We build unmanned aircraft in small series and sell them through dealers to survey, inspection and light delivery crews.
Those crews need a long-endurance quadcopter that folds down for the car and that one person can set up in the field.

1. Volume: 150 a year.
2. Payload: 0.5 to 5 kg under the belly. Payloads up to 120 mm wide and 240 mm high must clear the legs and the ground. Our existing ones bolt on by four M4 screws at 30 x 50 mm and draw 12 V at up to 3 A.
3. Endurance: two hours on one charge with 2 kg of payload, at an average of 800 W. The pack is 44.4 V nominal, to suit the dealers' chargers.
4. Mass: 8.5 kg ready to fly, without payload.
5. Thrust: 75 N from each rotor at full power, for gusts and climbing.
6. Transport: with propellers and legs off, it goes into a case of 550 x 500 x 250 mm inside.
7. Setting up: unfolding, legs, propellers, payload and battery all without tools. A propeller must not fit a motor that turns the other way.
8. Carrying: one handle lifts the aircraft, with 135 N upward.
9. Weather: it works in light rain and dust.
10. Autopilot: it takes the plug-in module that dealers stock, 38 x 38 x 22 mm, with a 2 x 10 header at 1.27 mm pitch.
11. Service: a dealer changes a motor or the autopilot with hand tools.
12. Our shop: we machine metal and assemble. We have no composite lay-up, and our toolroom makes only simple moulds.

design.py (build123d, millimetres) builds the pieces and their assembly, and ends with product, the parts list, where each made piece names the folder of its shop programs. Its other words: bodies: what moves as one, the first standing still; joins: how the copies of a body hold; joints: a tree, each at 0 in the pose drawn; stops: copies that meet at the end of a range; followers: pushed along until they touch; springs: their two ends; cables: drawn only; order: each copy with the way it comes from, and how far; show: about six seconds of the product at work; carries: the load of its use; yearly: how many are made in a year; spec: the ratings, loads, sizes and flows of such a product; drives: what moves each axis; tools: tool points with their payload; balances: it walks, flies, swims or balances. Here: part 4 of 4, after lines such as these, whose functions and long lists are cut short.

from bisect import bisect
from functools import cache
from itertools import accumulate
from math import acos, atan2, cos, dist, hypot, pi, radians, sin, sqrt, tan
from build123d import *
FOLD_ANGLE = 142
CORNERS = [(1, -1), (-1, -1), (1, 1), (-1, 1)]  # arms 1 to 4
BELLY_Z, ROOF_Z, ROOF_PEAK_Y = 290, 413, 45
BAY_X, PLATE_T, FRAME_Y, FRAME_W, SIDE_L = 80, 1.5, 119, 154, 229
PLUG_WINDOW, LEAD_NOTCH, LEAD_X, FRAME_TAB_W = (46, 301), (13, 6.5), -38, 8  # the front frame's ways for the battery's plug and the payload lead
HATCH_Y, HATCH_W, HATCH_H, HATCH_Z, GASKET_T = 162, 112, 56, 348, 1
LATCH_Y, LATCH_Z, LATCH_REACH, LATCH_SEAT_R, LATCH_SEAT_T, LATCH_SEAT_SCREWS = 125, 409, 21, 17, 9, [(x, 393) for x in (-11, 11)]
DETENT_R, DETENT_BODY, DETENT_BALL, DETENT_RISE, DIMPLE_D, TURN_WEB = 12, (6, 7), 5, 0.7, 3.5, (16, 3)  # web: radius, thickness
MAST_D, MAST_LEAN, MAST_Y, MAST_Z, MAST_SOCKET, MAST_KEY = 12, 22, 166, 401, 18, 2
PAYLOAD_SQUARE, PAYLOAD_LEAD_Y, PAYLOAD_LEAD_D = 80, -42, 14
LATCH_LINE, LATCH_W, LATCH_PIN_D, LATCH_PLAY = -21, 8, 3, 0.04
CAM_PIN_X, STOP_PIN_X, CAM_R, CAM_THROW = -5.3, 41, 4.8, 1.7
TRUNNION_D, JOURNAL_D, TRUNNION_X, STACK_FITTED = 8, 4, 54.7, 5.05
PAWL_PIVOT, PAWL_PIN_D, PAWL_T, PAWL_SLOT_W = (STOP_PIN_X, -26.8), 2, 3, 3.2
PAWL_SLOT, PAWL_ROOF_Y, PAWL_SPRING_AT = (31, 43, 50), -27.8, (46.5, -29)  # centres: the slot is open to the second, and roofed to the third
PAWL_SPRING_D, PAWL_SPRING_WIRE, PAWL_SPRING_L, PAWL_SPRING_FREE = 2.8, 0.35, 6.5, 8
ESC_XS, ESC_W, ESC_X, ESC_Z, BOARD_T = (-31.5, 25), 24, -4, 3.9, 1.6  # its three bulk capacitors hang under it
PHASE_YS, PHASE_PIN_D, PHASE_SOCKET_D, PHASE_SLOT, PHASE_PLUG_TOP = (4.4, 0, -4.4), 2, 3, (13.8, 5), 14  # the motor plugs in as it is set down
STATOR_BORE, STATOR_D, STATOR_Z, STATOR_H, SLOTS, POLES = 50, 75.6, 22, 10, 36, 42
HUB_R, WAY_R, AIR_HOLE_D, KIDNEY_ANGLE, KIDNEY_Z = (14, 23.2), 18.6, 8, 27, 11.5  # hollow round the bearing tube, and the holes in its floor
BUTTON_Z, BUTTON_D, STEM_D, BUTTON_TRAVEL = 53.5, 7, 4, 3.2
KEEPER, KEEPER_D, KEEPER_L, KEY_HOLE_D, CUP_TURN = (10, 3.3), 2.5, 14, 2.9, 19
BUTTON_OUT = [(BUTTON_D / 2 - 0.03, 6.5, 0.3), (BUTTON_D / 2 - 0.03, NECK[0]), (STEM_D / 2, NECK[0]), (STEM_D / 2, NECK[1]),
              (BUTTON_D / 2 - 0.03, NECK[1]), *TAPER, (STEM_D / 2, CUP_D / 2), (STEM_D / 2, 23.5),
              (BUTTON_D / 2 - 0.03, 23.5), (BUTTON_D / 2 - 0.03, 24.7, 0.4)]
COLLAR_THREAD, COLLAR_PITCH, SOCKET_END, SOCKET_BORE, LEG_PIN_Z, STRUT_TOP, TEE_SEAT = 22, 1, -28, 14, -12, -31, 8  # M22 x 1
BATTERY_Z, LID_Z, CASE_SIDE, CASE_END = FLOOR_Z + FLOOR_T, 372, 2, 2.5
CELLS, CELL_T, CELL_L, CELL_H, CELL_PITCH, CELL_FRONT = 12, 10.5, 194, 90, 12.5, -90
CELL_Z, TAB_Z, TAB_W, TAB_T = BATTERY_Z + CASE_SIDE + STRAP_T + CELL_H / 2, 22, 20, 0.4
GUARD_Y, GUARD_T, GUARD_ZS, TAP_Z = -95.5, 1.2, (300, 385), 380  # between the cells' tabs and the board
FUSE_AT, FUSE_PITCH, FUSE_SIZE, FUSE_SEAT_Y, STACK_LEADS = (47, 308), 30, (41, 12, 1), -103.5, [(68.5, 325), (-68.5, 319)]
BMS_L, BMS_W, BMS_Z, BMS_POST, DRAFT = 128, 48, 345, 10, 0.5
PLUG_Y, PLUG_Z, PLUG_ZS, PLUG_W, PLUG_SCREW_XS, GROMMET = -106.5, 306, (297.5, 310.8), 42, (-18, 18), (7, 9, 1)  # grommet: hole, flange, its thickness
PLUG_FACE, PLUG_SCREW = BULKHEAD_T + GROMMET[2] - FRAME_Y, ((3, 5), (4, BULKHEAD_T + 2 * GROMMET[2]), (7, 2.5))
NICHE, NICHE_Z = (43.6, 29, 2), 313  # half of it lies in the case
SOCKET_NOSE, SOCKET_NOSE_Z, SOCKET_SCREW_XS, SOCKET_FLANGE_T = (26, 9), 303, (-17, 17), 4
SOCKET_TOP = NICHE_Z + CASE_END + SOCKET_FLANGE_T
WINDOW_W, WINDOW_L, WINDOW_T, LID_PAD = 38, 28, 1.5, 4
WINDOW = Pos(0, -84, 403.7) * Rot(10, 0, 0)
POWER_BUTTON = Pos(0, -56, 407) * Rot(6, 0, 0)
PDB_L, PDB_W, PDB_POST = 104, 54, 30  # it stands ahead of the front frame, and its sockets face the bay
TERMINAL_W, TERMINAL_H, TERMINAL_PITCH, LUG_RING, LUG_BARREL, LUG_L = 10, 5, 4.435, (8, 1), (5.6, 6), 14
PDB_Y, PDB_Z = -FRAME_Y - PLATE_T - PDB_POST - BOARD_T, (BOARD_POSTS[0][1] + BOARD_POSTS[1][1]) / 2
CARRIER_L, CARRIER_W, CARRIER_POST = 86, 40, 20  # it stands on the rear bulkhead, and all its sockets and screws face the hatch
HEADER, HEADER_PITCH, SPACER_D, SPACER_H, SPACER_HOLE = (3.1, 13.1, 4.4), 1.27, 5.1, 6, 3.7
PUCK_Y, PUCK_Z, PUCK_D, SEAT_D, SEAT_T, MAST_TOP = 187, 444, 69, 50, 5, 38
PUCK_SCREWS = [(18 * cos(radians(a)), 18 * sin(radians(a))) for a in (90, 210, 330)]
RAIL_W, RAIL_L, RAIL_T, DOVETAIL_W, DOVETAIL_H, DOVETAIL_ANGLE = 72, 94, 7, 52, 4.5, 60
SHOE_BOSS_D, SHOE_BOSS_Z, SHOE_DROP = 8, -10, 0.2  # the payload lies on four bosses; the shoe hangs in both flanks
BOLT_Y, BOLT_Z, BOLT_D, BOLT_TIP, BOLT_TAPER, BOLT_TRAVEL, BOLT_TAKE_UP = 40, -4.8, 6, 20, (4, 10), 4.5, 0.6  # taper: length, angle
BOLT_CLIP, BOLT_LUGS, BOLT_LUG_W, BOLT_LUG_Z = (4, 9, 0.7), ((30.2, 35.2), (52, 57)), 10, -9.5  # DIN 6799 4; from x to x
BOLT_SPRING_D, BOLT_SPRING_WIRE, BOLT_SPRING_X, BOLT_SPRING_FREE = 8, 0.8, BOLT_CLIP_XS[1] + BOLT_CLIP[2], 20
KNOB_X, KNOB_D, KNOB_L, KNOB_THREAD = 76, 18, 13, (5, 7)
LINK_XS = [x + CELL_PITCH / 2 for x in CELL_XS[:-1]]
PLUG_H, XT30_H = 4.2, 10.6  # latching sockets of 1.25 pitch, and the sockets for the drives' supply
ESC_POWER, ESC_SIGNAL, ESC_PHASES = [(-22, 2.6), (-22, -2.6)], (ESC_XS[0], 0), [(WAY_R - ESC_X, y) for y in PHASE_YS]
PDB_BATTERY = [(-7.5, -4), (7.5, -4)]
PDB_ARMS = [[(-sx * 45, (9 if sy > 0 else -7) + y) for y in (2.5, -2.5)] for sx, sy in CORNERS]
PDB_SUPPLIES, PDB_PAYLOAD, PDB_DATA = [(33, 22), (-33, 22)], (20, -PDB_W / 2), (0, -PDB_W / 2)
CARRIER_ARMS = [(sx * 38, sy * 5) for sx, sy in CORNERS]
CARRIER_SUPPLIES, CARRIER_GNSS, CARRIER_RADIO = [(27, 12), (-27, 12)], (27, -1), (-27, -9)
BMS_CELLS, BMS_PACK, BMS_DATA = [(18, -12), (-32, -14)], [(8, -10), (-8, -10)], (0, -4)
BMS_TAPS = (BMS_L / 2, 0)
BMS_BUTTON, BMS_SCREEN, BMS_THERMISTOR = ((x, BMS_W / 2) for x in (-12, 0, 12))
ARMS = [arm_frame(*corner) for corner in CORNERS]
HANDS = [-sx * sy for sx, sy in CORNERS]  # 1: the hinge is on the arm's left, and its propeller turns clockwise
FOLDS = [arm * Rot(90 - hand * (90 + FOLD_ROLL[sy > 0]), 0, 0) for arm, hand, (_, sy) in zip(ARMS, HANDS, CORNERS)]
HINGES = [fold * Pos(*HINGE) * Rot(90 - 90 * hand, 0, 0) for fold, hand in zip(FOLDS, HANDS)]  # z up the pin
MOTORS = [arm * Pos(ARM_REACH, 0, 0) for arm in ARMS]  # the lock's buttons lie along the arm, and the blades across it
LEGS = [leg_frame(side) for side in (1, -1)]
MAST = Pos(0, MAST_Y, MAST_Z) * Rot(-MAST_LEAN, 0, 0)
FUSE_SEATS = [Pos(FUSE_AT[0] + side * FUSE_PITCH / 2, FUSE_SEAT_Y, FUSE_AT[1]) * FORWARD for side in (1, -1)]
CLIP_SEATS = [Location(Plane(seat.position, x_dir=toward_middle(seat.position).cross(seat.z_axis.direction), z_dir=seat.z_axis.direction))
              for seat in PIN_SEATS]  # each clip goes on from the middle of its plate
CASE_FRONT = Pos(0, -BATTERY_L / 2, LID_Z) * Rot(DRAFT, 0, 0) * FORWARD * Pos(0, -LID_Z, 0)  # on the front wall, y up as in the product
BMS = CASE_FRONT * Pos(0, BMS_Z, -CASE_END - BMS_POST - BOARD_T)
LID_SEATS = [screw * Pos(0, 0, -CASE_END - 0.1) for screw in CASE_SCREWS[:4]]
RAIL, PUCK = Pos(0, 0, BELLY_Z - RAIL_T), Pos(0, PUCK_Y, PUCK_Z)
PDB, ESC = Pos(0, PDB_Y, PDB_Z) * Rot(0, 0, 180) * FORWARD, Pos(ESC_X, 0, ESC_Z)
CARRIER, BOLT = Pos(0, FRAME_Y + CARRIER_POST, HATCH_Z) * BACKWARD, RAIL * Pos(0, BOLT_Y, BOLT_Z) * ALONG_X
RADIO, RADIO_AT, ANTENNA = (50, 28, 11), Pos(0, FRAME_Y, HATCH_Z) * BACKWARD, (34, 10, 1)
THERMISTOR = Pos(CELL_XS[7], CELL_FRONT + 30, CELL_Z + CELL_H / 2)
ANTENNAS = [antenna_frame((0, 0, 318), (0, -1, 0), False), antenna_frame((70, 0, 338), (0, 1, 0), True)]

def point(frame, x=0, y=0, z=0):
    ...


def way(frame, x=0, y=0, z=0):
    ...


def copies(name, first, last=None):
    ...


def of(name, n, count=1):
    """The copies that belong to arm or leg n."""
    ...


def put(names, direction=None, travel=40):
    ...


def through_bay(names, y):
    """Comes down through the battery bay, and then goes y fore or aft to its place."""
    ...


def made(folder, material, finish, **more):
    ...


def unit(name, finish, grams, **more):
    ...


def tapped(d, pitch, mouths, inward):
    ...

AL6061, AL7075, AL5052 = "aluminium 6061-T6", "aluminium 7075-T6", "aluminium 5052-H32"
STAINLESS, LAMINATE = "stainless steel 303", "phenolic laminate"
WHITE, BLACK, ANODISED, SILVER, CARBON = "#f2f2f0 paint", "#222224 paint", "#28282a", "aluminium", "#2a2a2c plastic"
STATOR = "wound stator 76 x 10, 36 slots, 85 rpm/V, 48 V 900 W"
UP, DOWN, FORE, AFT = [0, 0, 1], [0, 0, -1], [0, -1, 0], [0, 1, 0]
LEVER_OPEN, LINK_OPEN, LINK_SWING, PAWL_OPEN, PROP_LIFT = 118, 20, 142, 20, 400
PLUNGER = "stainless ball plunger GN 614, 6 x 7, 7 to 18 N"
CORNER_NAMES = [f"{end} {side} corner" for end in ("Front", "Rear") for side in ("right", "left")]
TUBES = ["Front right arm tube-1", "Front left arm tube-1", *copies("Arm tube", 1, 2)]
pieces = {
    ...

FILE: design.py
    "Cap CCW": made("propeller_cap", AL6061, ANODISED),
    "Leg socket": made("leg_socket", AL6061, ANODISED,
                       threads=[{"male": True, "d": COLLAR_THREAD, "pitch": COLLAR_PITCH, "from": [0, 0, SOCKET_END], "to": [0, 0, -19]}]),
    "Leg plug": made("leg_plug", AL6061, ANODISED),
    "Leg collar": made("leg_collar", AL6061, ANODISED, threads=tapped(COLLAR_THREAD, COLLAR_PITCH, [(0, 0, -19)], (0, 0, SOCKET_END + 19))),
    "Tee": made("tee", AL6061, ANODISED),
    "Foot": made("foot", "foam", "black rubber"),
    "Battery case": made("battery_case", "PC-ABS V0", "#d8d8d6 plastic"),
    "Battery lid": made("battery_lid", "PA12", WHITE),
    "Handle": made("handle", "PA12", WHITE),
    "Window": made("window", "PC", "#1c1c20 plastic"),
    "Battery latch": made("battery_latch", AL7075, WHITE),
    "Battery guide": made("battery_guide", "PA6", "white plastic"),
    "Cell guard": made("cell_guard", "PA12", "white plastic"),
    "Cell link": made("cell_link", "copper", "copper"),
    "Speed controller": made("speed_controller", "FR4", "green plastic"),
    "Power board": made("power_board", "FR4", "green plastic"),
    "Carrier board": made("carrier_board", "FR4", "green plastic"),
    "Battery board": made("battery_board", "FR4", "green plastic"),
    **{name: unit(f"carbon fibre tube 28 x 26 x 280, cut and drilled{how}", CARBON, 37)
       for name, how in (("Arm tube", ""), ("Front right arm tube", ", holes turned right"), ("Front left arm tube", ", holes turned left"))},
    "Strut": unit("carbon fibre tube 18 x 16 x 251", CARBON, 21),
    "Skid": unit("carbon fibre tube 10 x 7 x 420", CARBON, 26),
    "Mast": unit("carbon fibre tube 12 x 10 x 56, cut and notched", CARBON, 3),
    "Propeller CW": unit("carbon fibre propeller 30 x 10, clockwise", "#46464a plastic", 75),
    "Propeller CCW": unit("carbon fibre propeller 30 x 10, anticlockwise", "#46464a plastic", 75),
    "Stator core": unit(STATOR, "blackened steel", 88),
    "Stator winding": unit(STATOR, "copper", 52),
    "Magnet ring": unit("rotor magnet set 81 x 11, 42 poles, N45SH", "nickel", 40),
    "Thermal pad": unit("self-adhesive thermal gap pad 17 x 22 x 2, 12 W/mK", "#6f8fc0 rubber", 2, material="silicone"),
    "Phase plug": unit("three-pole bullet plug 2 mm, 25 A", "black plastic", 1),
    "Phase socket": unit("gilt bullet socket 2 mm, 25 A, for circuit boards", "brass", 0.2, material="brass C360"),
    "Hinge bush": unit("flanged PEEK bush 5 x 6 x 5, 150 MPa", "#444444 plastic", 0.1),
    "Ear bush": unit("PEEK bush 5 x 7 x 5, 150 MPa", "#444444 plastic", 0.1),
    "Pawl pin": unit("stainless coiled spring pin ISO 8750, 2 x 8", "stainless steel", 0.1, material="stainless steel 420"),  # sold at 2.2, for a 2 H12 hole
    "Frame pin": unit("stainless grooved pin 4 x 10 with a neck for a clip, DIN 1469", "stainless steel", 1, material=STAINLESS),
    "Latch pin": unit("hardened stainless dowel pin ISO 8734, 3 m6 x 12", "stainless steel", 0.7, material="stainless steel 420"),
    "Latch shim": unit("hardened stainless shim 8 x 3 x 0.5", "stainless steel", 0.1, material="stainless steel 420"),
    "Latch spring stack": unit("disc spring stack 10 x 4.2 x 0.6, four pairs, 5.8 free, 1100 N at 5.05", "stainless steel", 2.4),
    "Drag spring stack": unit("disc spring stack 10 x 4.2 x 0.5, three in series, 2.25 free, 330 N at 1.7", "stainless steel", 0.8),
    "Bulkhead rivet": unit("removable nylon push rivet 3 x 5.5, for 3 to 4 of panels", "black plastic", 0.1, material="PA6"),
    **dict.fromkeys(("Sleeve rivet", "Pod rivet"), unit("stainless blind rivet ISO 15983, 3 x 6", "stainless steel", 0.3, set=True)),
    "Cell": unit("lithium-ion pouch cell 3.7 V 36 Ah", "#c4c6c8 plastic", 355),
    "Cell pad": unit("compression foam 184 x 80 x 2, adhesive on both faces", "#707070 rubber", 4, material="foam"),
    "Cell cushion": unit("self-adhesive foam strip 120 x 14 x 10", "#707070 rubber", 1.5, material="foam"),
    "Cell strap": unit("glass filament tape 25 x 0.2", "#d8d0b0 plastic", 3, flexible=True),
    "Main fuse": unit("bolt-down fuse MIDI 125 A 70 V, breaks 2500 A", "#30a050 plastic", 5),
    "Bay seal": unit("self-adhesive EPDM sponge strip 3 x 1.7", "#ececea rubber", 1.5, material="foam"),
    "Lead bush": unit("nylon cable bush 14 x 12 x 10", "white plastic", 0.5, material="PA6"),
    "Latch buffer": unit("PTFE-faced rubber buffer 8 x 8, 60 Shore A", "black rubber", 0.5, material="rubber EPDM"),
    "Plug grommet": unit("rubber grommet 7 x 4 for a 2 mm panel", "black rubber", 0.2, material="rubber EPDM"),
    "Detent body": unit(PLUNGER, "stainless steel", 0.6),
    "Detent ball": unit(PLUNGER, "stainless steel", 0.5),
    "Thermistor": unit("NTC thermistor 10 k, self-adhesive", "black plastic", 1),
    "Screen": unit("OLED status screen 1.3 inch, 3.3 V", "#101830 plastic", 4),
    "Power button": unit("sealed piezo button 12 mm", WHITE, 3),
    "Battery plug": unit("shrouded battery connector plug 60 V 120 A, 2 + 3 pins", "#e0b020 plastic", 16,
                         threads=tapped(3, 0.5, [(x, PLUG_FACE, PLUG_Z) for x in PLUG_SCREW_XS], (0, 6, 0))),
    "Battery socket": unit("touch-proof battery connector socket 60 V 120 A, 2 + 3 pins, anti-spark", "#e0b020 plastic", 12,
                           threads=tapped(3, 0.5, [(x, PLUG_Y, NICHE_Z + CASE_END) for x in SOCKET_SCREW_XS], (0, 0, SOCKET_FLANGE_T))),
    "Payload socket": unit("spring contact block 8 way, 12 V 3 A", "black plastic", 2),
    "Payload plug": unit("contact pad block 8 way, 12 V 3 A", "black plastic", 2),
    "Friction ring": {"bought": "ORING 5x1.5", "material": "rubber EPDM", "finish": "black rubber"},
    "Collar ring": {"bought": "ORING 20x1.5", "material": "rubber EPDM", "finish": "black rubber"},
    "Trunnion ring": unit("EPDM sponge washer 7 x 4 x 2", "black rubber", 0.05, material="foam"),  # 1.8 shut, 1.05 open: keeps the latch from rattling
    "Bolt knob": unit("nylon mushroom knob 18 x 13, M5", "black plastic", 3, threads=tapped(KNOB_THREAD[0], 0.8, [(0, 0, 0)], (0, 0, KNOB_THREAD[1] + 1.5))),
    "Screw terminal": unit("tinned brass screw terminal M4 for circuit boards, 10 x 10, eight pins, 100 A", "nickel", 3.8, material="brass C360",
                           threads=tapped(4, 0.7, [(0, 0, 0)], (0, 0, TERMINAL_H))),
    "Ring lug": unit("tinned copper ring lug DIN 46234, 4 - 6, crimped", "nickel", 1.2, material="copper"),
    "Plug screw": unit("low-head shoulder screw 4 x 4, M3", "stainless steel", 1.3,
                       threads=[{"male": True, "d": 3, "pitch": 0.5, "from": [0, 0, 0], "to": [0, 0, -PLUG_SCREW[0][1]]}]),
    "Latch screw": unit("low-head shoulder screw 5 x 3, M4", "stainless steel", 2.4,
                        threads=[{"male": True, "d": 4, "pitch": 0.7, "from": [0, 0, 0], "to": [0, 0, -7]}]),
    "Standoff": unit("aluminium hexagon standoff M3 x 30", SILVER, 1.6, threads=tapped(3, 0.5, [(0, 0, 0)], (0, 0, PDB_POST))),
    "Battery standoff": unit("hexagon standoff M3 x 10", "brass", 1.6, threads=tapped(3, 0.5, [(0, 0, 0)], (0, 0, BMS_POST))),
    "Carrier standoff": unit("aluminium hexagon standoff M3 x 20", SILVER, 1.1, threads=tapped(3, 0.5, [(0, 0, 0)], (0, 0, CARRIER_POST))),
    "Autopilot socket": unit("socket strip 2 x 10, 1.27 pitch, 4.4 high, 1 A a pin", "black plastic", 0.4),
    "Autopilot spacer": unit("tinned steel solder spacer M2.5 x 6", "nickel", 0.8, material="mild steel S235",
                             threads=tapped(2.5, 0.45, [(0, 0, 0)], (0, 0, SPACER_H))),
    "Flight controller": unit("plug-in autopilot module 5 V 2.5 W, three inertial units and barometer", "#e06a18 plastic", 35),
    "Radio": unit("control and telemetry radio 2.4 GHz, 5 V 2 W, on foam tape", "#303438 plastic", 22),
    **{name: unit("self-adhesive antenna 2.4 GHz", "black plastic", 1) for name in ("Antenna", "Tail antenna")},
    "GNSS puck": unit("GNSS receiver with compass 5 V 0.6 W, CAN", BLACK, 42,
                      threads=tapped(2.5, 0.45, [(x, y, 0) for x, y in PUCK_SCREWS], (0, 0, 5))),
}
for standard, names in {
    "INSERT M3x4": ["Insert M3"], "INSERT M4x8": ["Insert M4"], "INSERT M5x6": ["Insert M5"],
    "CLINCH M3": ["Frame nut"], "ISO10511 M4": ["Hinge nut"],
    "ISO7380 M3x6": ["Bulkhead screw", "Standoff screw", "Power board screw", "Socket screw", "Carrier standoff screw", "Carrier screw",
                     "Battery board screw"],
    "ISO7380 M3x8": ["Hatch screw"], "ISO7380 M4x6": ["Terminal screw"], "ISO7380 M4x8": ["Latch seat screw"],
    "ISO7380 M4x12": ["Handle screw", "Motor screw"], "ISO7380 M5x6": ["Fuse screw"], "ISO7380 M6x10": ["Shaft screw"],
    "ISO4762 M2.5x6": ["Puck screw"], "ISO4762 M2.5x8": ["Root screw", "Controller screw"], "ISO4762 M3x20": ["Propeller screw"],
    "ISO4762 M4x25": ["Latch adjuster"], "ISO10642 M3x6": ["Case screw"], "ISO10642 M3x8": ["Lid screw"], "ISO10642 M3x10": ["Cup screw"],
    "ISO10642 M4x10": ["Pad screw", "Leg screw"], "ISO10642 M4x12": ["Rail screw"], "TAPPING 2.2x6.5": ["Pod screw"],
    "ISO2338 2.5x14": ["Keeper pin"], "ISO2338 3x6": ["Stop pin"], "ISO2338 3x8": ["Corner dowel"], "ISO2338 3x20": ["Leg pin"],
    "ISO7089 M6": ["Shaft washer"], "DIN6799 3.2": ["Frame clip"], "DIN6799 4": ["Bolt clip"], "BEARING 6900": ["Bearing outer", "Bearing inner"],
}.items():
    pieces |= {name: {"bought": standard, "finish": "stainless steel" if "INSERT" not in standard else "brass"} for name in names}

LID_PARTS = ["Battery lid-1", "Handle-1", "Window-1", "Screen-1", "Power button-1", *copies("Handle screw", 1, 2), *copies("Insert M3", 5, 8),
             *copies("Insert M4", 1, 2), "Latch buffer-1"]
bodies = {
    "frame": ["Shell-1"],
    "battery": ["Battery case-1", "Battery socket-1", "Battery board-1", "Thermistor-1", *copies("Socket screw", 1, 2),
                *copies("Battery board screw", 1, 4), *copies("Battery standoff", 1, 4), *copies("Case screw", 1, 4),
                *copies("Cell", 1, CELLS), *copies("Cell pad", 1, CELLS - 1), *copies("Cell link", 1, CELLS - 1), *copies("Cell strap", 1, 2),
                *copies("Cell cushion", 1, 4), "Cell guard-1", "Main fuse-1", *copies("Insert M5", 1, 2), *copies("Fuse screw", 1, 2),
                *copies("Lid screw", 1, 4), *LID_PARTS],
    "battery latch": ["Battery latch-1"],
    "detent ball": ["Detent ball-1"],
    "payload shoe": ["Payload shoe-1", "Payload plug-1"],
    "payload bolt": ["Payload bolt-1", "Bolt knob-1", *copies("Bolt clip", 1, 2)],
}
joins = [
    *[[name, "Shell-1", "glue"] for name in ("Front frame-1", "Rear frame-1", "Latch seat-1", "Tail frame-1", "Bay seal-1",
                                             *copies("Side wall", 1, 2), *copies("Leg pad", 1, 2), "Antenna-1", "Tail antenna-1")],
    *[[f"Rib {letter}-{n}", f"Side wall-{n}", "glue"] for letter in "BC" for n in (1, 2)],
    *[[name, "Front frame-1", "press"] for name in copies("Frame nut", 1, 2)], *[[name, "Rear frame-1", "press"] for name in copies("Frame nut", 3, 6)],
    *[[name, "Front frame-1", "snap"] for name in copies("Bulkhead rivet", 1, 4)],
    *[[name, "Power board-1", "solder"] for name in copies("Screw terminal", 1, 2)],
    *[[name, "Carrier board-1", "solder"] for name in ("Autopilot socket-1", *copies("Autopilot spacer", 1, 4))],
    *[[name, "Tail frame-1", "press"] for name in copies("Insert M3", 1, 4)],
    *[[name, "Battery lid-1", "press"] for name in copies("Insert M3", 5, 8)],
    *[[name, "Handle-1", "press"] for name in copies("Insert M4", 1, 2)],
    *[[name, "Latch seat-1", "press"] for name in copies("Insert M4", 3, 5)], ["Detent body-1", "Latch seat-1", "glue"],
    *[[name, "Cell guard-1", "press"] for name in copies("Insert M5", 1, 2)],
    *[[name, plate, "glue"] for n, plate in enumerate(("Bulkhead-1", "Side wall-1", "Rear bulkhead-1", "Side wall-2"), 1)
      for name in of("Battery guide", n, 2)],
    *[[name, "Plug plate-1", "snap"] for name in copies("Plug grommet", 1, 2)],
    *[[f"Cell pad-{k}", f"Cell-{k + side}", "glue"] for k in range(1, CELLS) for side in (0, 1)],
    *[[f"Cell link-{k}", f"Cell-{k + side}", "solder"] for k in range(1, CELLS) for side in (0, 1)],
    *[[name, cell, "glue"] for name in copies("Cell strap", 1, 2) for cell in ("Cell-1", f"Cell-{CELLS}")],
    *[[name, "Cell-6", "glue"] for name in ("Cell guard-1", *copies("Cell cushion", 1, 4))],
    *[[name, "Battery lid-1", "glue"] for name in ("Window-1", "Screen-1", "Power button-1", "Latch buffer-1")],
    ["Thermistor-1", "Cell-8", "glue"], ["Radio-1", "Rear bulkhead-1", "glue"], ["Mast-1", "Tail frame-1", "glue"], ["Puck seat-1", "Mast-1", "glue"],
    *[[name, "Payload rail-1", "press"] for name in copies("Stop pin", 1, 2)],
    *[[name, "Payload rail-1", "glue"] for name in copies("Rail screw", 1, 4)], ["Latch screw-1", "Insert M4-3", "glue"],
    ["Payload socket-1", "Payload rail-1", "glue"], ["Payload plug-1", "Payload shoe-1", "glue"], ["Bolt knob-1", "Payload bolt-1", "glue"],
]
joints = [
    {"name": "battery latch", "type": "hinge", "on": "frame", "moves": "battery latch", "at": [0, LATCH_Y, LATCH_Z], "axis": UP, "range": [0, 90],
     "holds_by": ["Detent ball-1", "Battery latch-1"]},
    {"name": "detent", "type": "slide", "on": "frame", "moves": "detent ball", "at": [0, LATCH_Y + DETENT_R, LATCH_Z], "axis": UP,
     "range": [-DETENT_RISE - 0.1, 0.1]},
    {"name": "battery", "type": "slide", "on": "frame", "moves": "battery", "at": [0, 0, BATTERY_Z], "axis": UP, "range": [0, 130],
     "comes_out": True, "after": {"battery latch": 90}, "holds_by": "hand"},  # let go, it sinks to the floor, where the latch shuts it in
    {"name": "payload bolt", "type": "slide", "on": "frame", "moves": "payload bolt", "at": point(BOLT, z=BOLT_LUGS[0][1]), "axis": [1, 0, 0],
     "range": [0, BOLT_TRAVEL]},
    {"name": "payload shoe", "type": "slide", "on": "frame", "moves": "payload shoe", "at": [0, 0, BELLY_Z - RAIL_T], "axis": AFT, "range": [0, 90],
     "comes_out": True, "after": {"payload bolt": BOLT_TRAVEL}, "holds_by": ["Payload bolt-1", "Payload shoe-1"]},
]
followers = [{"joint": "detent", "between": ["Detent ball-1", "Battery latch-1"], "toward": 1}]
stops = [{"joint": "battery", "at": 0, "between": ["Battery case-1", "Floor-1"]},
         *[{"joint": "battery latch", "at": angle, "between": ["Battery latch-1", "Latch seat-1"]} for angle in (0, 90)],
         {"joint": "payload bolt", "at": 0, "between": ["Payload bolt-1", "Payload shoe-1"]},
         {"joint": "payload bolt", "at": BOLT_TRAVEL, "between": ["Bolt clip-1", "Payload rail-1"]},
         {"joint": "payload shoe", "at": 0, "between": ["Payload shoe-1", "Stop pin-1"]}]
springs = [{"copy": "Bolt spring-1", "from": ["payload bolt", point(BOLT, z=BOLT_SPRING_X)], "to": ["frame", point(BOLT, z=BOLT_LUGS[1][0])]}]
drives = []


def clips_on(first, last):
    """Each clip is pushed along its plate onto its pin, from the bay."""
    return [{"put": [f"Frame clip-{k}"], "path": [way(seat, y=6), way(seat, z=40), [0, 0, 150]]} for k, seat in enumerate(CLIP_SEATS[first - 1:last], first)]


order = [
    put(["Shell-1"]),
    {"group": "tail frame", "steps": [put(["Tail frame-1"]), put(copies("Insert M3", 1, 4), AFT)]},
    through_bay(["@tail frame"], 90),
    {"put": ["Antenna-1"], "path": [[0, 120, 0], [0, 0, 150]]}, {"put": ["Tail antenna-1"], "path": [[-30, -90, 0], [0, 0, 150]]},
]
for n, (fold, hinge, corner, (sx, sy)) in enumerate(zip(FOLDS, HINGES, CORNER_NAMES, CORNERS), 1):
    inward = lambda names: {"put": names, "path": [way(fold, x=-80), [0, 0, 150]]}
    held = {f"{'Rear' if sy > 0 else 'Front'} frame-1": of("Frame pin", n, 2), f"Side wall-{1 + (sx < 0)}": of("Frame pin", n + 4, 2)}
    joins += [[f"Corner dowel-{n}", f"{corner}-1", "press"], [f"Fold root-{n}", f"{corner}-1", "glue"], [f"Fold root-{n}", "Shell-1", "glue"],
              [f"Lead bush-{n}", f"{corner}-1", "glue"], [f"Ear bush-{n}", f"Fold root-{n}", "press"],
              *[[screw, f"{corner}-1", "glue"] for screw in of("Root screw", n, 3)]]
    for plate, pins in held.items():
        joins += [[plate, f"{corner}-1", "glue"], *[[pin, f"{corner}-1", "press"] for pin in pins], *[[pin, plate, "glue"] for pin in pins]]
    order += [{"group": f"corner {n}", "steps": [put([f"{corner}-1"]), put(of("Corner dowel", n), way(fold, x=-1)),
                                                 put(of("Frame pin", n, 2), [0, -sy, 0]), put(of("Frame pin", n + 4, 2), [-sx, 0, 0])]},
              {"group": f"root {n}", "steps": [put([f"Fold root-{n}"]), put([f"Ear bush-{n}"], way(hinge, z=-1))]},
              inward([f"@corner {n}"]), put([f"@root {n}"], way(fold, x=1), 120), put(of("Root screw", n, 3), way(fold, x=1), 130),
              inward([f"Lead bush-{n}"])]
order += [
    {"group": "power board", "steps": [put(["Power board-1"]), put(copies("Screw terminal", 1, 2), AFT)]},
    {"group": "plug", "steps": [put(["Plug plate-1"]), put(copies("Plug grommet", 1, 2), AFT), put(["Battery plug-1"], AFT),
                                put(copies("Plug screw", 1, 2), FORE)]},
    {"group": "front frame", "steps": [
        put(["Front frame-1"]), put(copies("Frame nut", 1, 2), FORE), put(copies("Standoff", 1, 4), FORE), put(copies("Standoff screw", 1, 4), AFT),
        put(["@power board"], FORE), put(copies("Power board screw", 1, 4), FORE), put(["@plug"], AFT), put(copies("Bulkhead screw", 1, 2), AFT),
        put(copies("Ring lug", 1, 2), AFT), put(copies("Terminal screw", 1, 2), AFT)]},
    {"group": "latch seat", "steps": [put(["Latch seat-1"]), put(["Insert M4-3"], UP), put(copies("Insert M4", 4, 5), FORE),
                                      put(["Detent body-1", "Detent ball-1"], UP)]},
    {"group": "carrier board", "steps": [put(["Carrier board-1"]), put(["Autopilot socket-1", *copies("Autopilot spacer", 1, 4)], AFT)]},
    {"group": "rear frame", "steps": [
        put(["Rear frame-1"]), put(copies("Frame nut", 3, 6), AFT), put(["@latch seat"], AFT), put(copies("Latch seat screw", 1, 2), FORE),
        put(["Rear bulkhead-1"], FORE), put(copies("Bulkhead screw", 3, 6), FORE), put(of("Battery guide", 3, 2), FORE), put(["Radio-1"], AFT),
        put(copies("Carrier standoff", 1, 4), AFT), put(copies("Carrier standoff screw", 1, 4), FORE), put(["@carrier board"], AFT),
        put(copies("Carrier screw", 1, 4), AFT)]},
    through_bay(["@front frame"], -60), *clips_on(1, 4), through_bay(["@rear frame"], 50), *clips_on(5, 8),
]
for n, side in ((1, 1), (2, -1)):
    sideways = lambda names, x=20: {"put": names, "path": [[-side * x, 0, 0], [0, 0, 150]]}
    pad, wall, first = f"Leg pad-{n}", f"Side wall-{n}", 14 + 3 * n
    pins = copies("Frame pin", first, first + 2)
    joins += [[wall, pad, "glue"], *[[pin, pad, "press"] for pin in pins], *[[pin, wall, "glue"] for pin in pins]]
    order += [{"group": f"pad {n}", "steps": [put([pad]), put(pins, [-side, 0, 0])]}, put([f"@pad {n}"], DOWN),
              sideways([f"Rib B-{n}", f"Rib C-{n}"], 60), sideways([wall]), *clips_on(7 + 2 * n, 8 + 2 * n), *clips_on(11 + 2 * n, 12 + 2 * n),
              *clips_on(first, first + 2), sideways(of("Battery guide", 2 * n, 2))]
order += [
    {"group": "shoe", "steps": [put(["Payload shoe-1"]), put(["Payload plug-1"], FORE)]},
    {"group": "rail", "steps": [put(["Payload rail-1"]), put(copies("Stop pin", 1, 2), DOWN), put(["Payload socket-1"], DOWN),
                                put(["@shoe"], AFT, 120), put(["Bolt spring-1"], DOWN), put(["Payload bolt-1"], [1, 0, 0], 50),
                                put(copies("Bolt clip", 1, 2), DOWN), put(["Bolt knob-1"], [1, 0, 0])]},
    put(["Floor-1"], UP, 140), put(copies("Pad screw", 1, 8), UP, 140), put(["@rail"], DOWN), put(copies("Rail screw", 1, 4), UP, 140),
    put(["Flight controller-1"], AFT, 60), put(copies("Controller screw", 1, 4), AFT, 60),
    {"group": "puck", "steps": [put(["Puck seat-1"]), put(["GNSS puck-1"], UP), put(copies("Puck screw", 1, 3), DOWN)]},
    put(["Mast-1"], way(MAST, z=1)), put(["@puck"], way(MAST, z=1)),
]

for n, leg in enumerate(LEGS, 1):
    up, down = way(leg, z=1), way(leg, z=-1)
    (socket,), (plug,), (strut,), (tee,), (skid,) = (of(name, n) for name in ("Leg socket", "Leg plug", "Strut", "Tee", "Skid"))
    feet = of("Foot", n, 2)
    joins += [[f"Leg pin-{n}", socket, "press"], [plug, strut, "glue"], [tee, strut, "glue"], [skid, tee, "glue"],
              *[[foot, skid, "glue"] for foot in feet]]
    joins += [[screw, f"Leg pad-{n}", "glue"] for screw in of("Leg screw", n, 4) + of("Pad screw", n, 4)]
    order += [
        {"group": f"leg socket {n}", "steps": [put([socket]), put(of("Leg pin", n), way(leg, x=1)), put(of("Collar ring", n), down)]},
        put([f"@leg socket {n}"], down), put(of("Leg screw", n, 4), down),
        {"group": f"leg {n}", "steps": [put([strut]), put(of("Leg collar", n), up), put([plug], up), put([tee], down), put([skid], AFT, 260),
                                        put(feet[:1], way(leg, y=-1), 110), put(feet[1:], way(leg, y=1), 110)]},
        put([f"@leg {n}"], down),
    ]

HUBS = []
for n, (fold, hinge, motor, hand, tube) in enumerate(zip(FOLDS, HINGES, MOTORS, HANDS, TUBES), 1):
    one = lambda name: f"{name}-{n}"
    out, pin_up, pin_down = way(fold, x=1), way(fold, z=1), way(fold, z=-1)
    blades, cap = (f"{name} {'CW' if hand > 0 else 'CCW'}-{1 + (n > 2)}" for name in ("Propeller", "Cap"))
    cup, hub = (f"{name}{'' if hand > 0 else ' CCW'}-{1 + (n > 2)}" for name in ("Lock cup", "Lock hub"))
    bushes, links, pins, buttons, rivets, keepers, outers, inners = (
        of(name, n, 2) for name in ("Hinge bush", "Latch link", "Latch pin", "Lock button", "Sleeve rivet", "Keeper pin", "Bearing outer",
                                    "Bearing inner"))
    sockets, limiters = of("Phase socket", n, 3), of("Motor sleeve", n, 4)
    HUBS += [hub]
    bodies |= {
        f"arm {n}": [*map(one, ("Fold sleeve", "Latch trunnion", "Trunnion ring", "Latch spring stack", "Latch adjuster", "Pod", "Pod rivet",
                                "Speed controller", "Thermal pad", "Pod cover", "Motor base", "Phase plug", "Stator core", "Stator winding")),
                     tube, *bushes, *limiters, *rivets, *sockets, *outers, *of("Pod screw", n, 2), *of("Motor screw", n, 4)],
        f"link {n}": links + pins,
        f"lever {n}": [*map(one, ("Latch lever", "Pawl pin", "Pawl spring"))],
        f"pawl {n}": [one("Safety pawl")],
        f"rotor {n}": [*map(one, ("Motor shaft", "Bearing spacer", "Shaft washer", "Shaft screw", "Rotor bell", "Flux ring", "Magnet ring")),
                       cup, *inners, *of("Cup screw", n, 4)],
        f"propeller {n}": [hub, one("Lock spring"), blades, cap, *keepers, *of("Propeller screw", n, 4)],
        f"button {n}a": buttons[:1],
        f"button {n}b": buttons[1:],
    }
    joins += [
        [tube, one("Fold sleeve"), "glue"], [tube, one("Pod"), "glue"], *[[rivet, tube, "stake"] for rivet in (*rivets, one("Pod rivet"))],
        [one("Thermal pad"), one("Pod cover"), "glue"], [one("Stator core"), one("Motor base"), "glue"],
        [one("Phase plug"), one("Motor base"), "glue"], [one("Flux ring"), one("Rotor bell"), "press"],
        [one("Magnet ring"), one("Flux ring"), "glue"], *[[limiter, one("Pod"), "glue"] for limiter in limiters],
        [one("Shaft screw"), one("Motor shaft"), "glue"],  # it clamps the bearings' inner rings, and carries none of the drive
        [one("Latch shim"), one("Fold root"), "glue"], [one("Latch adjuster"), one("Latch trunnion"), "glue"],
        [one("Pawl pin"), one("Latch lever"), "press"],
        *[[screw, holder, "glue"] for name, holder in (("Motor screw", one("Motor base")), ("Cup screw", one("Motor shaft")), ("Propeller screw", hub))
          for screw in of(name, n, 4)],
        *[[name, one("Fold sleeve"), "press"] for name in bushes], *[[pin, link, "press"] for pin in pins for link in links],
        *[[ring, one("Motor base"), "glue"] for ring in outers], *[[keeper, hub, "press"] for keeper in keepers],
        *[[socket, one("Speed controller"), "solder"] for socket in sockets],
    ]
    cam_on_seat = [one("Latch lever"), one("Latch shim")]
    pinched, pressed = {f"button {n}{side}": BUTTON_TRAVEL for side in "ab"}, {f"pawl {n}": PAWL_OPEN}
    joints += [
        {"name": f"fold {n}", "type": "hinge", "on": "frame", "moves": f"arm {n}", "at": point(hinge), "axis": pin_up, "range": [0, FOLD_ANGLE],
         "after": {**pinched, f"propeller {n}": PROP_LIFT, **pressed, f"lever {n}": LEVER_OPEN, f"link {n}": LINK_OPEN},
         "holds_by": cam_on_seat},
        {"name": f"link {n}", "type": "hinge", "on": f"arm {n}", "moves": f"link {n}", "at": point(fold, TRUNNION_X, LATCH_LINE), "axis": pin_up,
         "range": [0, LINK_SWING], "after": {**pressed, f"lever {n}": LEVER_OPEN}, "holds_by": cam_on_seat},
        {"name": f"lever {n}", "type": "hinge", "on": f"link {n}", "moves": f"lever {n}", "at": point(fold, CAM_PIN_X, LATCH_LINE),
         "axis": pin_down, "range": [0, LEVER_OPEN], "after": pressed, "holds_by": [one("Safety pawl"), pins[1]]},
        {"name": f"pawl {n}", "type": "hinge", "on": f"lever {n}", "moves": f"pawl {n}", "at": point(fold, *PAWL_PIVOT), "axis": pin_down,
         "range": [0, PAWL_OPEN]},
        {"name": f"rotor {n}", "type": "hinge", "on": f"arm {n}", "moves": f"rotor {n}", "at": point(motor, z=STATOR_Z),
         "axis": DOWN if hand > 0 else UP},
        {"name": f"propeller {n}", "type": "slide", "on": f"rotor {n}", "moves": f"propeller {n}", "at": point(motor, z=BUTTON_Z), "axis": UP,
         "range": [0, PROP_LIFT], "comes_out": True, "after": pinched, "holds_by": [buttons[0], cup]},
        *[{"name": name, "type": "slide", "on": f"propeller {n}", "moves": name, "at": point(motor, side * KEEPER[0], 0, BUTTON_Z),
           "axis": way(motor, x=-side), "range": [0, BUTTON_TRAVEL]}
          for name, side in zip(pinched, (1, -1))],
    ]
    stops += [
        *[{"joint": f"fold {n}", "at": angle, "between": [one("Fold sleeve"), one("Fold root")]} for angle in (0, FOLD_ANGLE)],
        {"joint": f"link {n}", "at": 0, "between": [links[0], one("Fold root")]},
        {"joint": f"lever {n}", "at": 0, "between": [one("Latch lever"), pins[1]]},
        *[{"joint": f"pawl {n}", "at": angle, "between": [one("Safety pawl"), one("Latch lever")]} for angle in (0, PAWL_OPEN)],
        {"joint": f"propeller {n}", "at": 0, "between": [hub, cup]},
        *[{"joint": name, "at": end, "between": [button, met]} for name, button, keeper in zip(pinched, buttons, keepers)
          for end, met in ((0, cup), (BUTTON_TRAVEL, keeper))],
    ]
    springs += [{"copy": one("Lock spring"), "from": [f"button {n}b", point(motor, -BUTTON_OUT[0][1], 0, BUTTON_Z)],
                 "to": [f"button {n}a", point(motor, BUTTON_OUT[0][1], 0, BUTTON_Z)]},
                {"copy": one("Pawl spring"), "from": [f"lever {n}", point(fold, *PAWL_SPRING_AT)],
                 "to": [f"pawl {n}", point(fold, PAWL_SPRING_AT[0], PAWL_SPRING_AT[1] + PAWL_SPRING_L)]}]
    # 85 rpm/V is 0.112 N m/A: 12 A rated, 23 A peak, and 3200 rpm under load
    drives += [{"joint": f"rotor {n}", "by": [one("Stator core"), one("Magnet ring")], "rated": 1.3, "peak": 2.6, "speed": 19200}]
    order += [
        {"group": f"bell {n}", "steps": [put([one("Motor shaft")]), put([one("Rotor bell")], UP), put([cup], UP),
                                         put(of("Cup screw", n, 4), UP), put([one("Flux ring")], DOWN), put([one("Magnet ring")], DOWN)]},
        {"group": f"rotor {n}", "steps": [  # the cup goes onto the hub while its buttons are pinched
            put([hub]), put([one("Lock spring")], out, 60), put(buttons[:1], out, 50), put(buttons[1:], way(fold, x=-1), 50), put(keepers, UP),
            put([f"@bell {n}"], DOWN) | {"aside": {button: way(motor, x=-side * BUTTON_TRAVEL) for button, side in zip(buttons, (1, -1))}}]},
        {"group": f"motor {n}", "steps": [
            put([one("Motor base")]), put([one("Phase plug")], UP), put([one("Stator core"), one("Stator winding")], UP),
            put([outers[0], inners[0]], DOWN), put([one("Bearing spacer")], UP),
            put([outers[1], inners[1]], UP), put([f"@rotor {n}"], UP), put([one("Shaft washer")], DOWN), put([one("Shaft screw")], DOWN)]},
        {"group": f"controller {n}", "steps": [put([one("Speed controller")]), put(sockets, UP)]},
        {"group": f"cover {n}", "steps": [put([one("Pod cover")]), put([one("Thermal pad")], DOWN)]},
        {"group": f"arm {n}", "steps": [
            put([one("Fold sleeve")]), put(bushes[:1], way(hinge, z=1)), put(bushes[1:], way(hinge, z=-1)), put([tube], out, 70),
            put(rivets[:1], pin_up), put(rivets[1:], pin_down), put([one("Pod")], out), put([one("Pod rivet")], DOWN),
            put(limiters, DOWN), put([f"@controller {n}"], UP), put(of("Pod screw", n, 2), UP), put([f"@cover {n}"], UP),
            put([f"@motor {n}"], UP), put(of("Motor screw", n, 4), DOWN)]},
        put([f"@arm {n}"], out), put([one("Hinge pin")], way(hinge, z=1)), put([one("Drag spring stack")], way(hinge, z=-1)),
        put([one("Hinge nut")], way(hinge, z=-1)), put([one("Latch shim")], pin_up),
        {"group": f"lever {n}", "steps": [put([one("Latch lever")]), put([one("Pawl spring")], way(fold, y=1)),
                                          put([one("Safety pawl")], way(fold, y=1)), put([one("Pawl pin")], pin_up)]},
        {"group": f"latch {n}", "steps": [put(links[:1]), put([*pins, one("Latch trunnion")], pin_up), put([f"@lever {n}"], pin_up)]},
        put([f"@latch {n}"], pin_down), put(links[1:], pin_up), put([one("Trunnion ring")], pin_up),
        put([one("Latch spring stack")], pin_up), put([one("Latch adjuster")], out, 30),
        put([blades], UP), put([cap], UP), put(of("Propeller screw", n, 4), UP),
    ]

# The arms' leads are plugged in through the front frame's window and the hatch; only then are these shut.
# The battery's socket is soldered to its leads on the bench, and comes down on them with the stack.
order += [
    {"group": "bulkhead", "steps": [put(["Bulkhead-1"]), put(of("Battery guide", 1, 2), AFT)]},
    through_bay(["@bulkhead"], -50), through_bay(copies("Bulkhead rivet", 1, 4), -30),
    put(["Hatch gasket-1"], AFT), put(["Hatch-1"], AFT), put(copies("Hatch screw", 1, 4), AFT), put(["Bay seal-1"], UP),
    {"group": "battery board", "steps": [put(["Battery board-1"]), put(copies("Battery standoff", 1, 4), way(BMS, z=1)),
                                         put(copies("Battery board screw", 1, 4), way(BMS, z=-1))]},
    {"group": "cell guard", "steps": [put(["Cell guard-1"]), put(copies("Insert M5", 1, 2), FORE), put(["Main fuse-1"], FORE),
                                      put(copies("Fuse screw", 1, 2), FORE)]},
    {"group": "cell stack", "steps": [put(["Cell-1"]),
                                      *(put([name], [1, 0, 0]) for k in range(1, CELLS) for name in (f"Cell pad-{k}", f"Cell-{k + 1}")),
                                      {"put": copies("Cell strap", 1, 2), "in_place": "wound"},
                                      put(copies("Cell link", 1, CELLS - 1), FORE), put(["Thermistor-1"], UP), put(["@cell guard"], FORE),
                                      put(["@battery board"], way(BMS, z=1)), put(copies("Cell cushion", 1, 2), AFT),
                                      put(copies("Cell cushion", 3, 4), UP)]},
    {"group": "handle", "steps": [put(["Handle-1"]), put(copies("Insert M4", 1, 2), DOWN)]},
    {"group": "lid", "steps": [
        put(["Battery lid-1"]), put(copies("Insert M3", 5, 6), way(LID_SEATS[0], z=1)), put(copies("Insert M3", 7, 8), way(LID_SEATS[2], z=1)),
        put(["Window-1"], way(WINDOW, z=1)), put(["Screen-1"], way(WINDOW, z=-1), 50), put(["Power button-1"], way(POWER_BUTTON, z=1)),
        put(["Latch buffer-1"], UP), put(["@handle"], UP), put(copies("Handle screw", 1, 2), DOWN, 60)]},
    {"group": "battery", "steps": [
        put(["Battery case-1"]), put(["@cell stack", "Battery socket-1"], UP, 100), put(copies("Socket screw", 1, 2), DOWN),
        put(copies("Case screw", 1, 4), way(CASE_FRONT, z=1)), put(["@lid"], UP),
        put(copies("Lid screw", 1, 2), way(LID_SEATS[0], z=1)), put(copies("Lid screw", 3, 4), way(LID_SEATS[2], z=1))]},
    put(["@battery"], UP, 180), put(["Friction ring-1"], UP), put(["Battery latch-1"], UP), put(["Latch screw-1"], UP),
]

def cable(d, colour, *runs):
    """A lead through the corners of its runs (body, frame, points), each corner rounded to 3.2 diameters."""
    stations = [(body, (frame * Pos(*p)).position) for body, frame, points in runs for p in points]
    ways = [(b - a).normalized() for (_, a), (_, b) in zip(stations, stations[1:])]
    through = []
    for (body, corner), before, after in zip(stations, [ways[0], *ways], [*ways, ways[-1]]):
        reach = 3.2 * d * tan(radians(before.get_angle(after)) / 2)
        ends = [(corner - before * reach, before), (corner + after * reach, after)] if reach > 0.3 else [(corner, after)]
        through += [[body, [round(v, 2) for v in p], [round(v, 3) for v in heading]] for p, heading in ends]
    return {"d": d, "finish": f"{colour} rubber", "through": through}


def inside(*points, body="frame"):
    return body, Location(), points


def off_board(board, place, *heights, body="frame"):
    """Square to a board, at these heights over its parts' side."""
    return body, board, [(*place, BOARD_T + h) for h in heights]


def into_plug(board, place, reach, body="frame"):
    """Along a board, into the socket at its edge; reach is the way out of the socket."""
    return body, board, [(place[0] + reach[0], place[1] + reach[1], BOARD_T + PLUG_H / 2), (*place, BOARD_T + PLUG_H / 2)]


def along_arm(n, y, z, *in_pod, start):
    """From behind a corner through the root, the fold joint and the tube, y and z off their axis, to the pod."""
    waves = [(78 + 20 * k, 12 * (-1) ** k, z) for k in range(8)]  # the slack that folding draws out
    in_tube = [(20, y, z), (56, y, z), *waves, (236, 0, z)]
    return [("frame", ARMS[n - 1], [(start, y, z), (-4, y, z)]), (f"arm {n}", ARMS[n - 1], in_tube), (f"arm {n}", MOTORS[n - 1], in_pod)]


def behind_corner(n, y, start):
    """The x and y at which a lead turns into an arm."""
    return point(ARMS[n - 1], start, y)[:2]


# Rails
#   44.4 V (36 to 50.4), 18 A in hover, 92 A for ten seconds: twelve cells, through the 125 A main fuse and the battery board's switch,
#     socket and plug, by PTFE 10 AWG and ring lugs to the power board's screw terminals. The switch shuts only after 25 ohm have charged the
#     1.8 mF of the drives, in 0.25 s
#   44.4 V, 23 A peak, four times: power board, by XT30 plugs and 16 AWG pairs to the speed controllers, each with 360 uF for 13.8 A of ripple
#   5.3 V 2 A, twice: the power board's two converters, by six-core leads to the carrier board, where diodes join them to 5 V
#   12 V 3 A: the power board's third converter, by the payload lead to the contact block in the rail
#   12 V 0.3 A and 3.3 V 0.1 A: two converters on each speed controller; 5 V and 3.3 V 40 mA: made on the battery board, and off while it sleeps
# Motors: each stator has three phase leads to its plug, which goes into the sockets of the bridge on its speed controller; this takes throttle
#   and returns its state by a three-core lead from the carrier board.
#   There are no brakes and encoders: the controllers brake electrically and read the angle from the phases.
# Sensors: inertial units and barometer in the flight controller, plugged on the carrier board; GNSS and compass by the CAN lead in the mast;
#   pack current by the power board's shunt; cell voltages by twelve taps, the last from the cells' side of the fuse, and the thermistor by
#   its lead, to the battery board, which reports by the data lead.
# Radio: a coaxial lead to each antenna, one in the nose and one in the tail.
# Stop: the radio's kill switch ends the throttle signals; the battery's button, by its lead to the battery board, opens the switch that feeds all four drives.
POLES_OF_A_PAIR, TAB_Y, TAP_Y = list(zip((1, -1), ("red", "black"))), CELL_FRONT - 3.5, CELL_FRONT - 4.4
OVER_CLEAT, UNDER_CLEAT, NOSE_Y, TAIL_Y, LANE_X = 367.5, 336, -131, 123.5, 87  # the loom's lanes past the corners, and between them
LUG_H = TERMINAL_H + LUG_BARREL[0] / 2 - 0.2
tap_plug = lambda k, reach: into_plug(BMS, (BMS_TAPS[0], 1.25 * (5.5 - k)), (reach, 0), "battery")
from_tab = lambda x, z: [(x, TAB_Y, z), (x, PLUG_Y, z)]
cables = [
    cable(4, "red", inside(*from_tab(*STACK_LEADS[0]), point(FUSE_SEATS[0], 2, 4.3, 3), body="battery")),
    cable(4, "red", inside(point(FUSE_SEATS[1], -2, 4.3, 3), body="battery"), off_board(BMS, BMS_CELLS[0], 2, body="battery")),
    cable(4, "black", inside(*from_tab(*STACK_LEADS[1]), (-45, PLUG_Y, STACK_LEADS[1][1]), body="battery"),
          off_board(BMS, BMS_CELLS[1], 2, body="battery")),
    *[cable(4, colour, inside((-x, -FRAME_Y - 1, PLUG_Z), (-x, PDB_Y + BOARD_T + LUG_H, PLUG_Z)), off_board(PDB, (x, y - LUG_L), LUG_H))
      for (_, colour), (x, y) in zip(POLES_OF_A_PAIR, PDB_BATTERY)],
    *[cable(4, colour, inside((pad[0], PLUG_Y, SOCKET_TOP), body="battery"), off_board(BMS, pad, 2, body="battery"))
      for (_, colour), pad in zip(POLES_OF_A_PAIR, BMS_PACK)],
    *[cable(0.8, "yellow", inside((x, TAP_Y, CELL_Z + TAB_Z * (-1) ** k + 10), (x, TAP_Y, TAP_Z), (x, -101, TAP_Z), (70, -101, TAP_Z), body="battery"),
            tap_plug(k, 6)) for k, x in enumerate(LINK_XS)],
    cable(0.8, "yellow", inside(point(FUSE_SEATS[0], 4.5, 0, FUSE_SIZE[2]), point(FUSE_SEATS[0], 10, 0, FUSE_SIZE[2]), body="battery"),
          tap_plug(CELLS - 1, 8)),
    cable(1.2, "grey", inside((0, PLUG_Y, SOCKET_TOP), (0, PLUG_Y, BMS_Z + BMS_DATA[1]), body="battery"), off_board(BMS, BMS_DATA, 0, body="battery")),
    cable(1.2, "grey", ("battery", WINDOW, [(0, -6, -LID_PAD - 3), (0, -6, -LID_PAD - 9)]), into_plug(BMS, BMS_SCREEN, (0, 20.5), "battery")),
    cable(1.2, "grey", ("battery", POWER_BUTTON, [(0, 0, -9), (0, 0, -16)]), into_plug(BMS, BMS_BUTTON, (0, 20.5), "battery")),
    cable(1.2, "grey", ("battery", THERMISTOR, [(0, -6, 1)]), into_plug(BMS, BMS_THERMISTOR, (0, 20), "battery")),
    cable(1.6, "grey", inside((0, PLUG_FACE, PLUG_Z), (0, -FRAME_Y - 8, PLUG_Z)), into_plug(PDB, PDB_DATA, (0, -9))),
    cable(2, "black", ("frame", RAIL, [(0, PAYLOAD_LEAD_Y, DOVETAIL_H), (0, PAYLOAD_LEAD_Y, 11.5), (LEAD_X, -95, 11.5), (LEAD_X, -FRAME_Y - 10, 11.5)]),
          into_plug(PDB, PDB_PAYLOAD, (0, -12))),
    cable(2.4, "black", ("frame", MAST, [(0, 0, MAST_TOP + 8), (0, 0, -MAST_SOCKET - 14)]), inside((CARRIER_GNSS[0], 154, 371.5)),
          off_board(CARRIER, CARRIER_GNSS, 13.4, PLUG_H)),
    cable(2, "grey", inside((-RADIO[0] / 2, 125, 357), (-50, 125, 357), (-50, 152, 357)), off_board(CARRIER, CARRIER_RADIO, 11.4, PLUG_H)),
    cable(1.2, "black", inside((RADIO[0] / 2, 125, 340), (50, 125, 340), (66, 146, 339)), ("frame", ANTENNAS[1], [(0, 0, 7), (0, 0, ANTENNA[2])])),
    cable(1.2, "black", inside((-RADIO[0] / 2, 125, 339), (-50, 125, 339), (-66, 128, 333), (-82, TAIL_Y, UNDER_CLEAT - 3), (-LANE_X - 6, 80, UNDER_CLEAT - 3),
                               (-LANE_X - 6, 0, UNDER_CLEAT - 3), (-LANE_X - 6, -60, OVER_CLEAT), (-LANE_X - 6, -122, OVER_CLEAT), (-62, -160, 345)),
          ("frame", ANTENNAS[0], [(0, 0, 14), (0, 0, ANTENNA[2])])),
]
# The first supply lead also carries current and volts, the second the CAN pair. They pass each other in the nose to reach their own sockets.
for side, outlet, rise, inlet in zip((1, -1), PDB_SUPPLIES, (14, 22), CARRIER_SUPPLIES):
    x = side * (LANE_X + 3)
    cables += [cable(2.6, "grey", off_board(PDB, outlet, PLUG_H, rise),
                     inside((side * 50, NOSE_Y - 4, OVER_CLEAT), (x, NOSE_Y + 1, OVER_CLEAT), (x, -60, OVER_CLEAT), (x, 0, UNDER_CLEAT), (x, 80, UNDER_CLEAT),
                            (side * 83, TAIL_Y + 1, UNDER_CLEAT), (side * 66, 133, UNDER_CLEAT), (side * 52, 153.4, UNDER_CLEAT)),
                     off_board(CARRIER, inlet, 12.8, PLUG_H))]
for n, ((sx, sy), hand, pads, socket) in enumerate(zip(CORNERS, HANDS, PDB_ARMS, CARRIER_ARMS), 1):
    for (side, colour), pad, (x, y) in zip(POLES_OF_A_PAIR, pads, ESC_POWER):
        start = -113 + 1.5 * side
        lane_x, lane_z = (sx * (LANE_X + 1.5 + 1.5 * side), OVER_CLEAT + 3) if sy > 0 else (sx * (LANE_X - 1.5 + 1.5 * side), OVER_CLEAT)
        onward = (lane_x, 45, lane_z) if sy > 0 else (*behind_corner(n, 0, start), lane_z)
        cables += [cable(2.6, colour, off_board(PDB, pad, XT30_H, XT30_H + 9), inside((lane_x, NOSE_Y, lane_z), onward),
                         *along_arm(n, 0, side * 2.5, (-70, y, -4.6), (ESC_X + x, y, -4.6), (ESC_X + x, y, ESC_Z), start=start))]
    plug_z, lane_z, socket_z = ESC_Z - PLUG_H / 2, UNDER_CLEAT + (2.5 if sy > 0 else -2.5), HATCH_Z - socket[1]
    onward = [(*behind_corner(n, 4 * hand, -111), lane_z)] if sy > 0 else [(sx * LANE_X, y, lane_z) for y in (80, -50)]
    cables += [cable(2, "white", off_board(CARRIER, socket, PLUG_H, 11),
                     inside((sx * 57, 151.6, socket_z), (sx * 68, 131, lane_z), (sx * 84, TAIL_Y - 1, lane_z), *onward),
                     *along_arm(n, 4 * hand, 0, (-70, 0, plug_z), (ESC_X + ESC_SIGNAL[0], ESC_SIGNAL[1], plug_z), start=-111))]
    top = STATOR_Z + STATOR_H + 3.4
    cables += [cable(2.6, "black", (f"arm {n}", MOTORS[n - 1], [(WAY_R, y, PHASE_PLUG_TOP), (WAY_R, 1.8 * y, top), (STATOR_BORE / 2 + 4, 1.8 * y, top)]))
               for y in PHASE_YS]

every = lambda joint, value: {f"{joint} {n}": value for n in range(1, 5)}
show = [
    {"move": every("rotor", 1170), "seconds": 3, "steady": True},
    {"move": every("pawl", PAWL_OPEN), "seconds": 0.2},
    {"move": every("lever", LEVER_OPEN), "seconds": 0.5},
    {"move": every("link", LINK_OPEN), "seconds": 0.3},
    {"move": every("fold", FOLD_ANGLE / 2), "seconds": 1},
    {"move": every("fold", 0), "seconds": 1},
    {"move": every("link", 0), "seconds": 0.3},
    {"move": every("lever", 0), "seconds": 0.4},
    {"move": every("pawl", 0), "seconds": 0.2},
]

product = {
    "name": "Long-endurance folding quadcopter",
    "yearly": 150,
    "pieces": pieces,
    "bodies": bodies,
    "joins": joins,
    "joints": joints,
    "stops": stops,
    "followers": followers,
    "springs": springs,
    "drives": drives,
    "cables": cables,
    "order": order,
    "tools": [{"on": "Payload shoe-1", "at": [0, 0, BELLY_Z - RAIL_T + SHOE_BOSS_Z], "payload_kg": 5}],
    "balances": True,
    "carries": [{"on": ["Payload shoe-1"], "newtons": 49}],
    "show": show,
    "spec": {"grams": 8500, "volts": 44.4, "watts": 800, "run_hours": 2,
             "loads": [{"on": "Handle-1", "newtons": 135, "way": UP}, *[{"on": hub, "newtons": 75, "way": UP} for hub in HUBS]]},
}
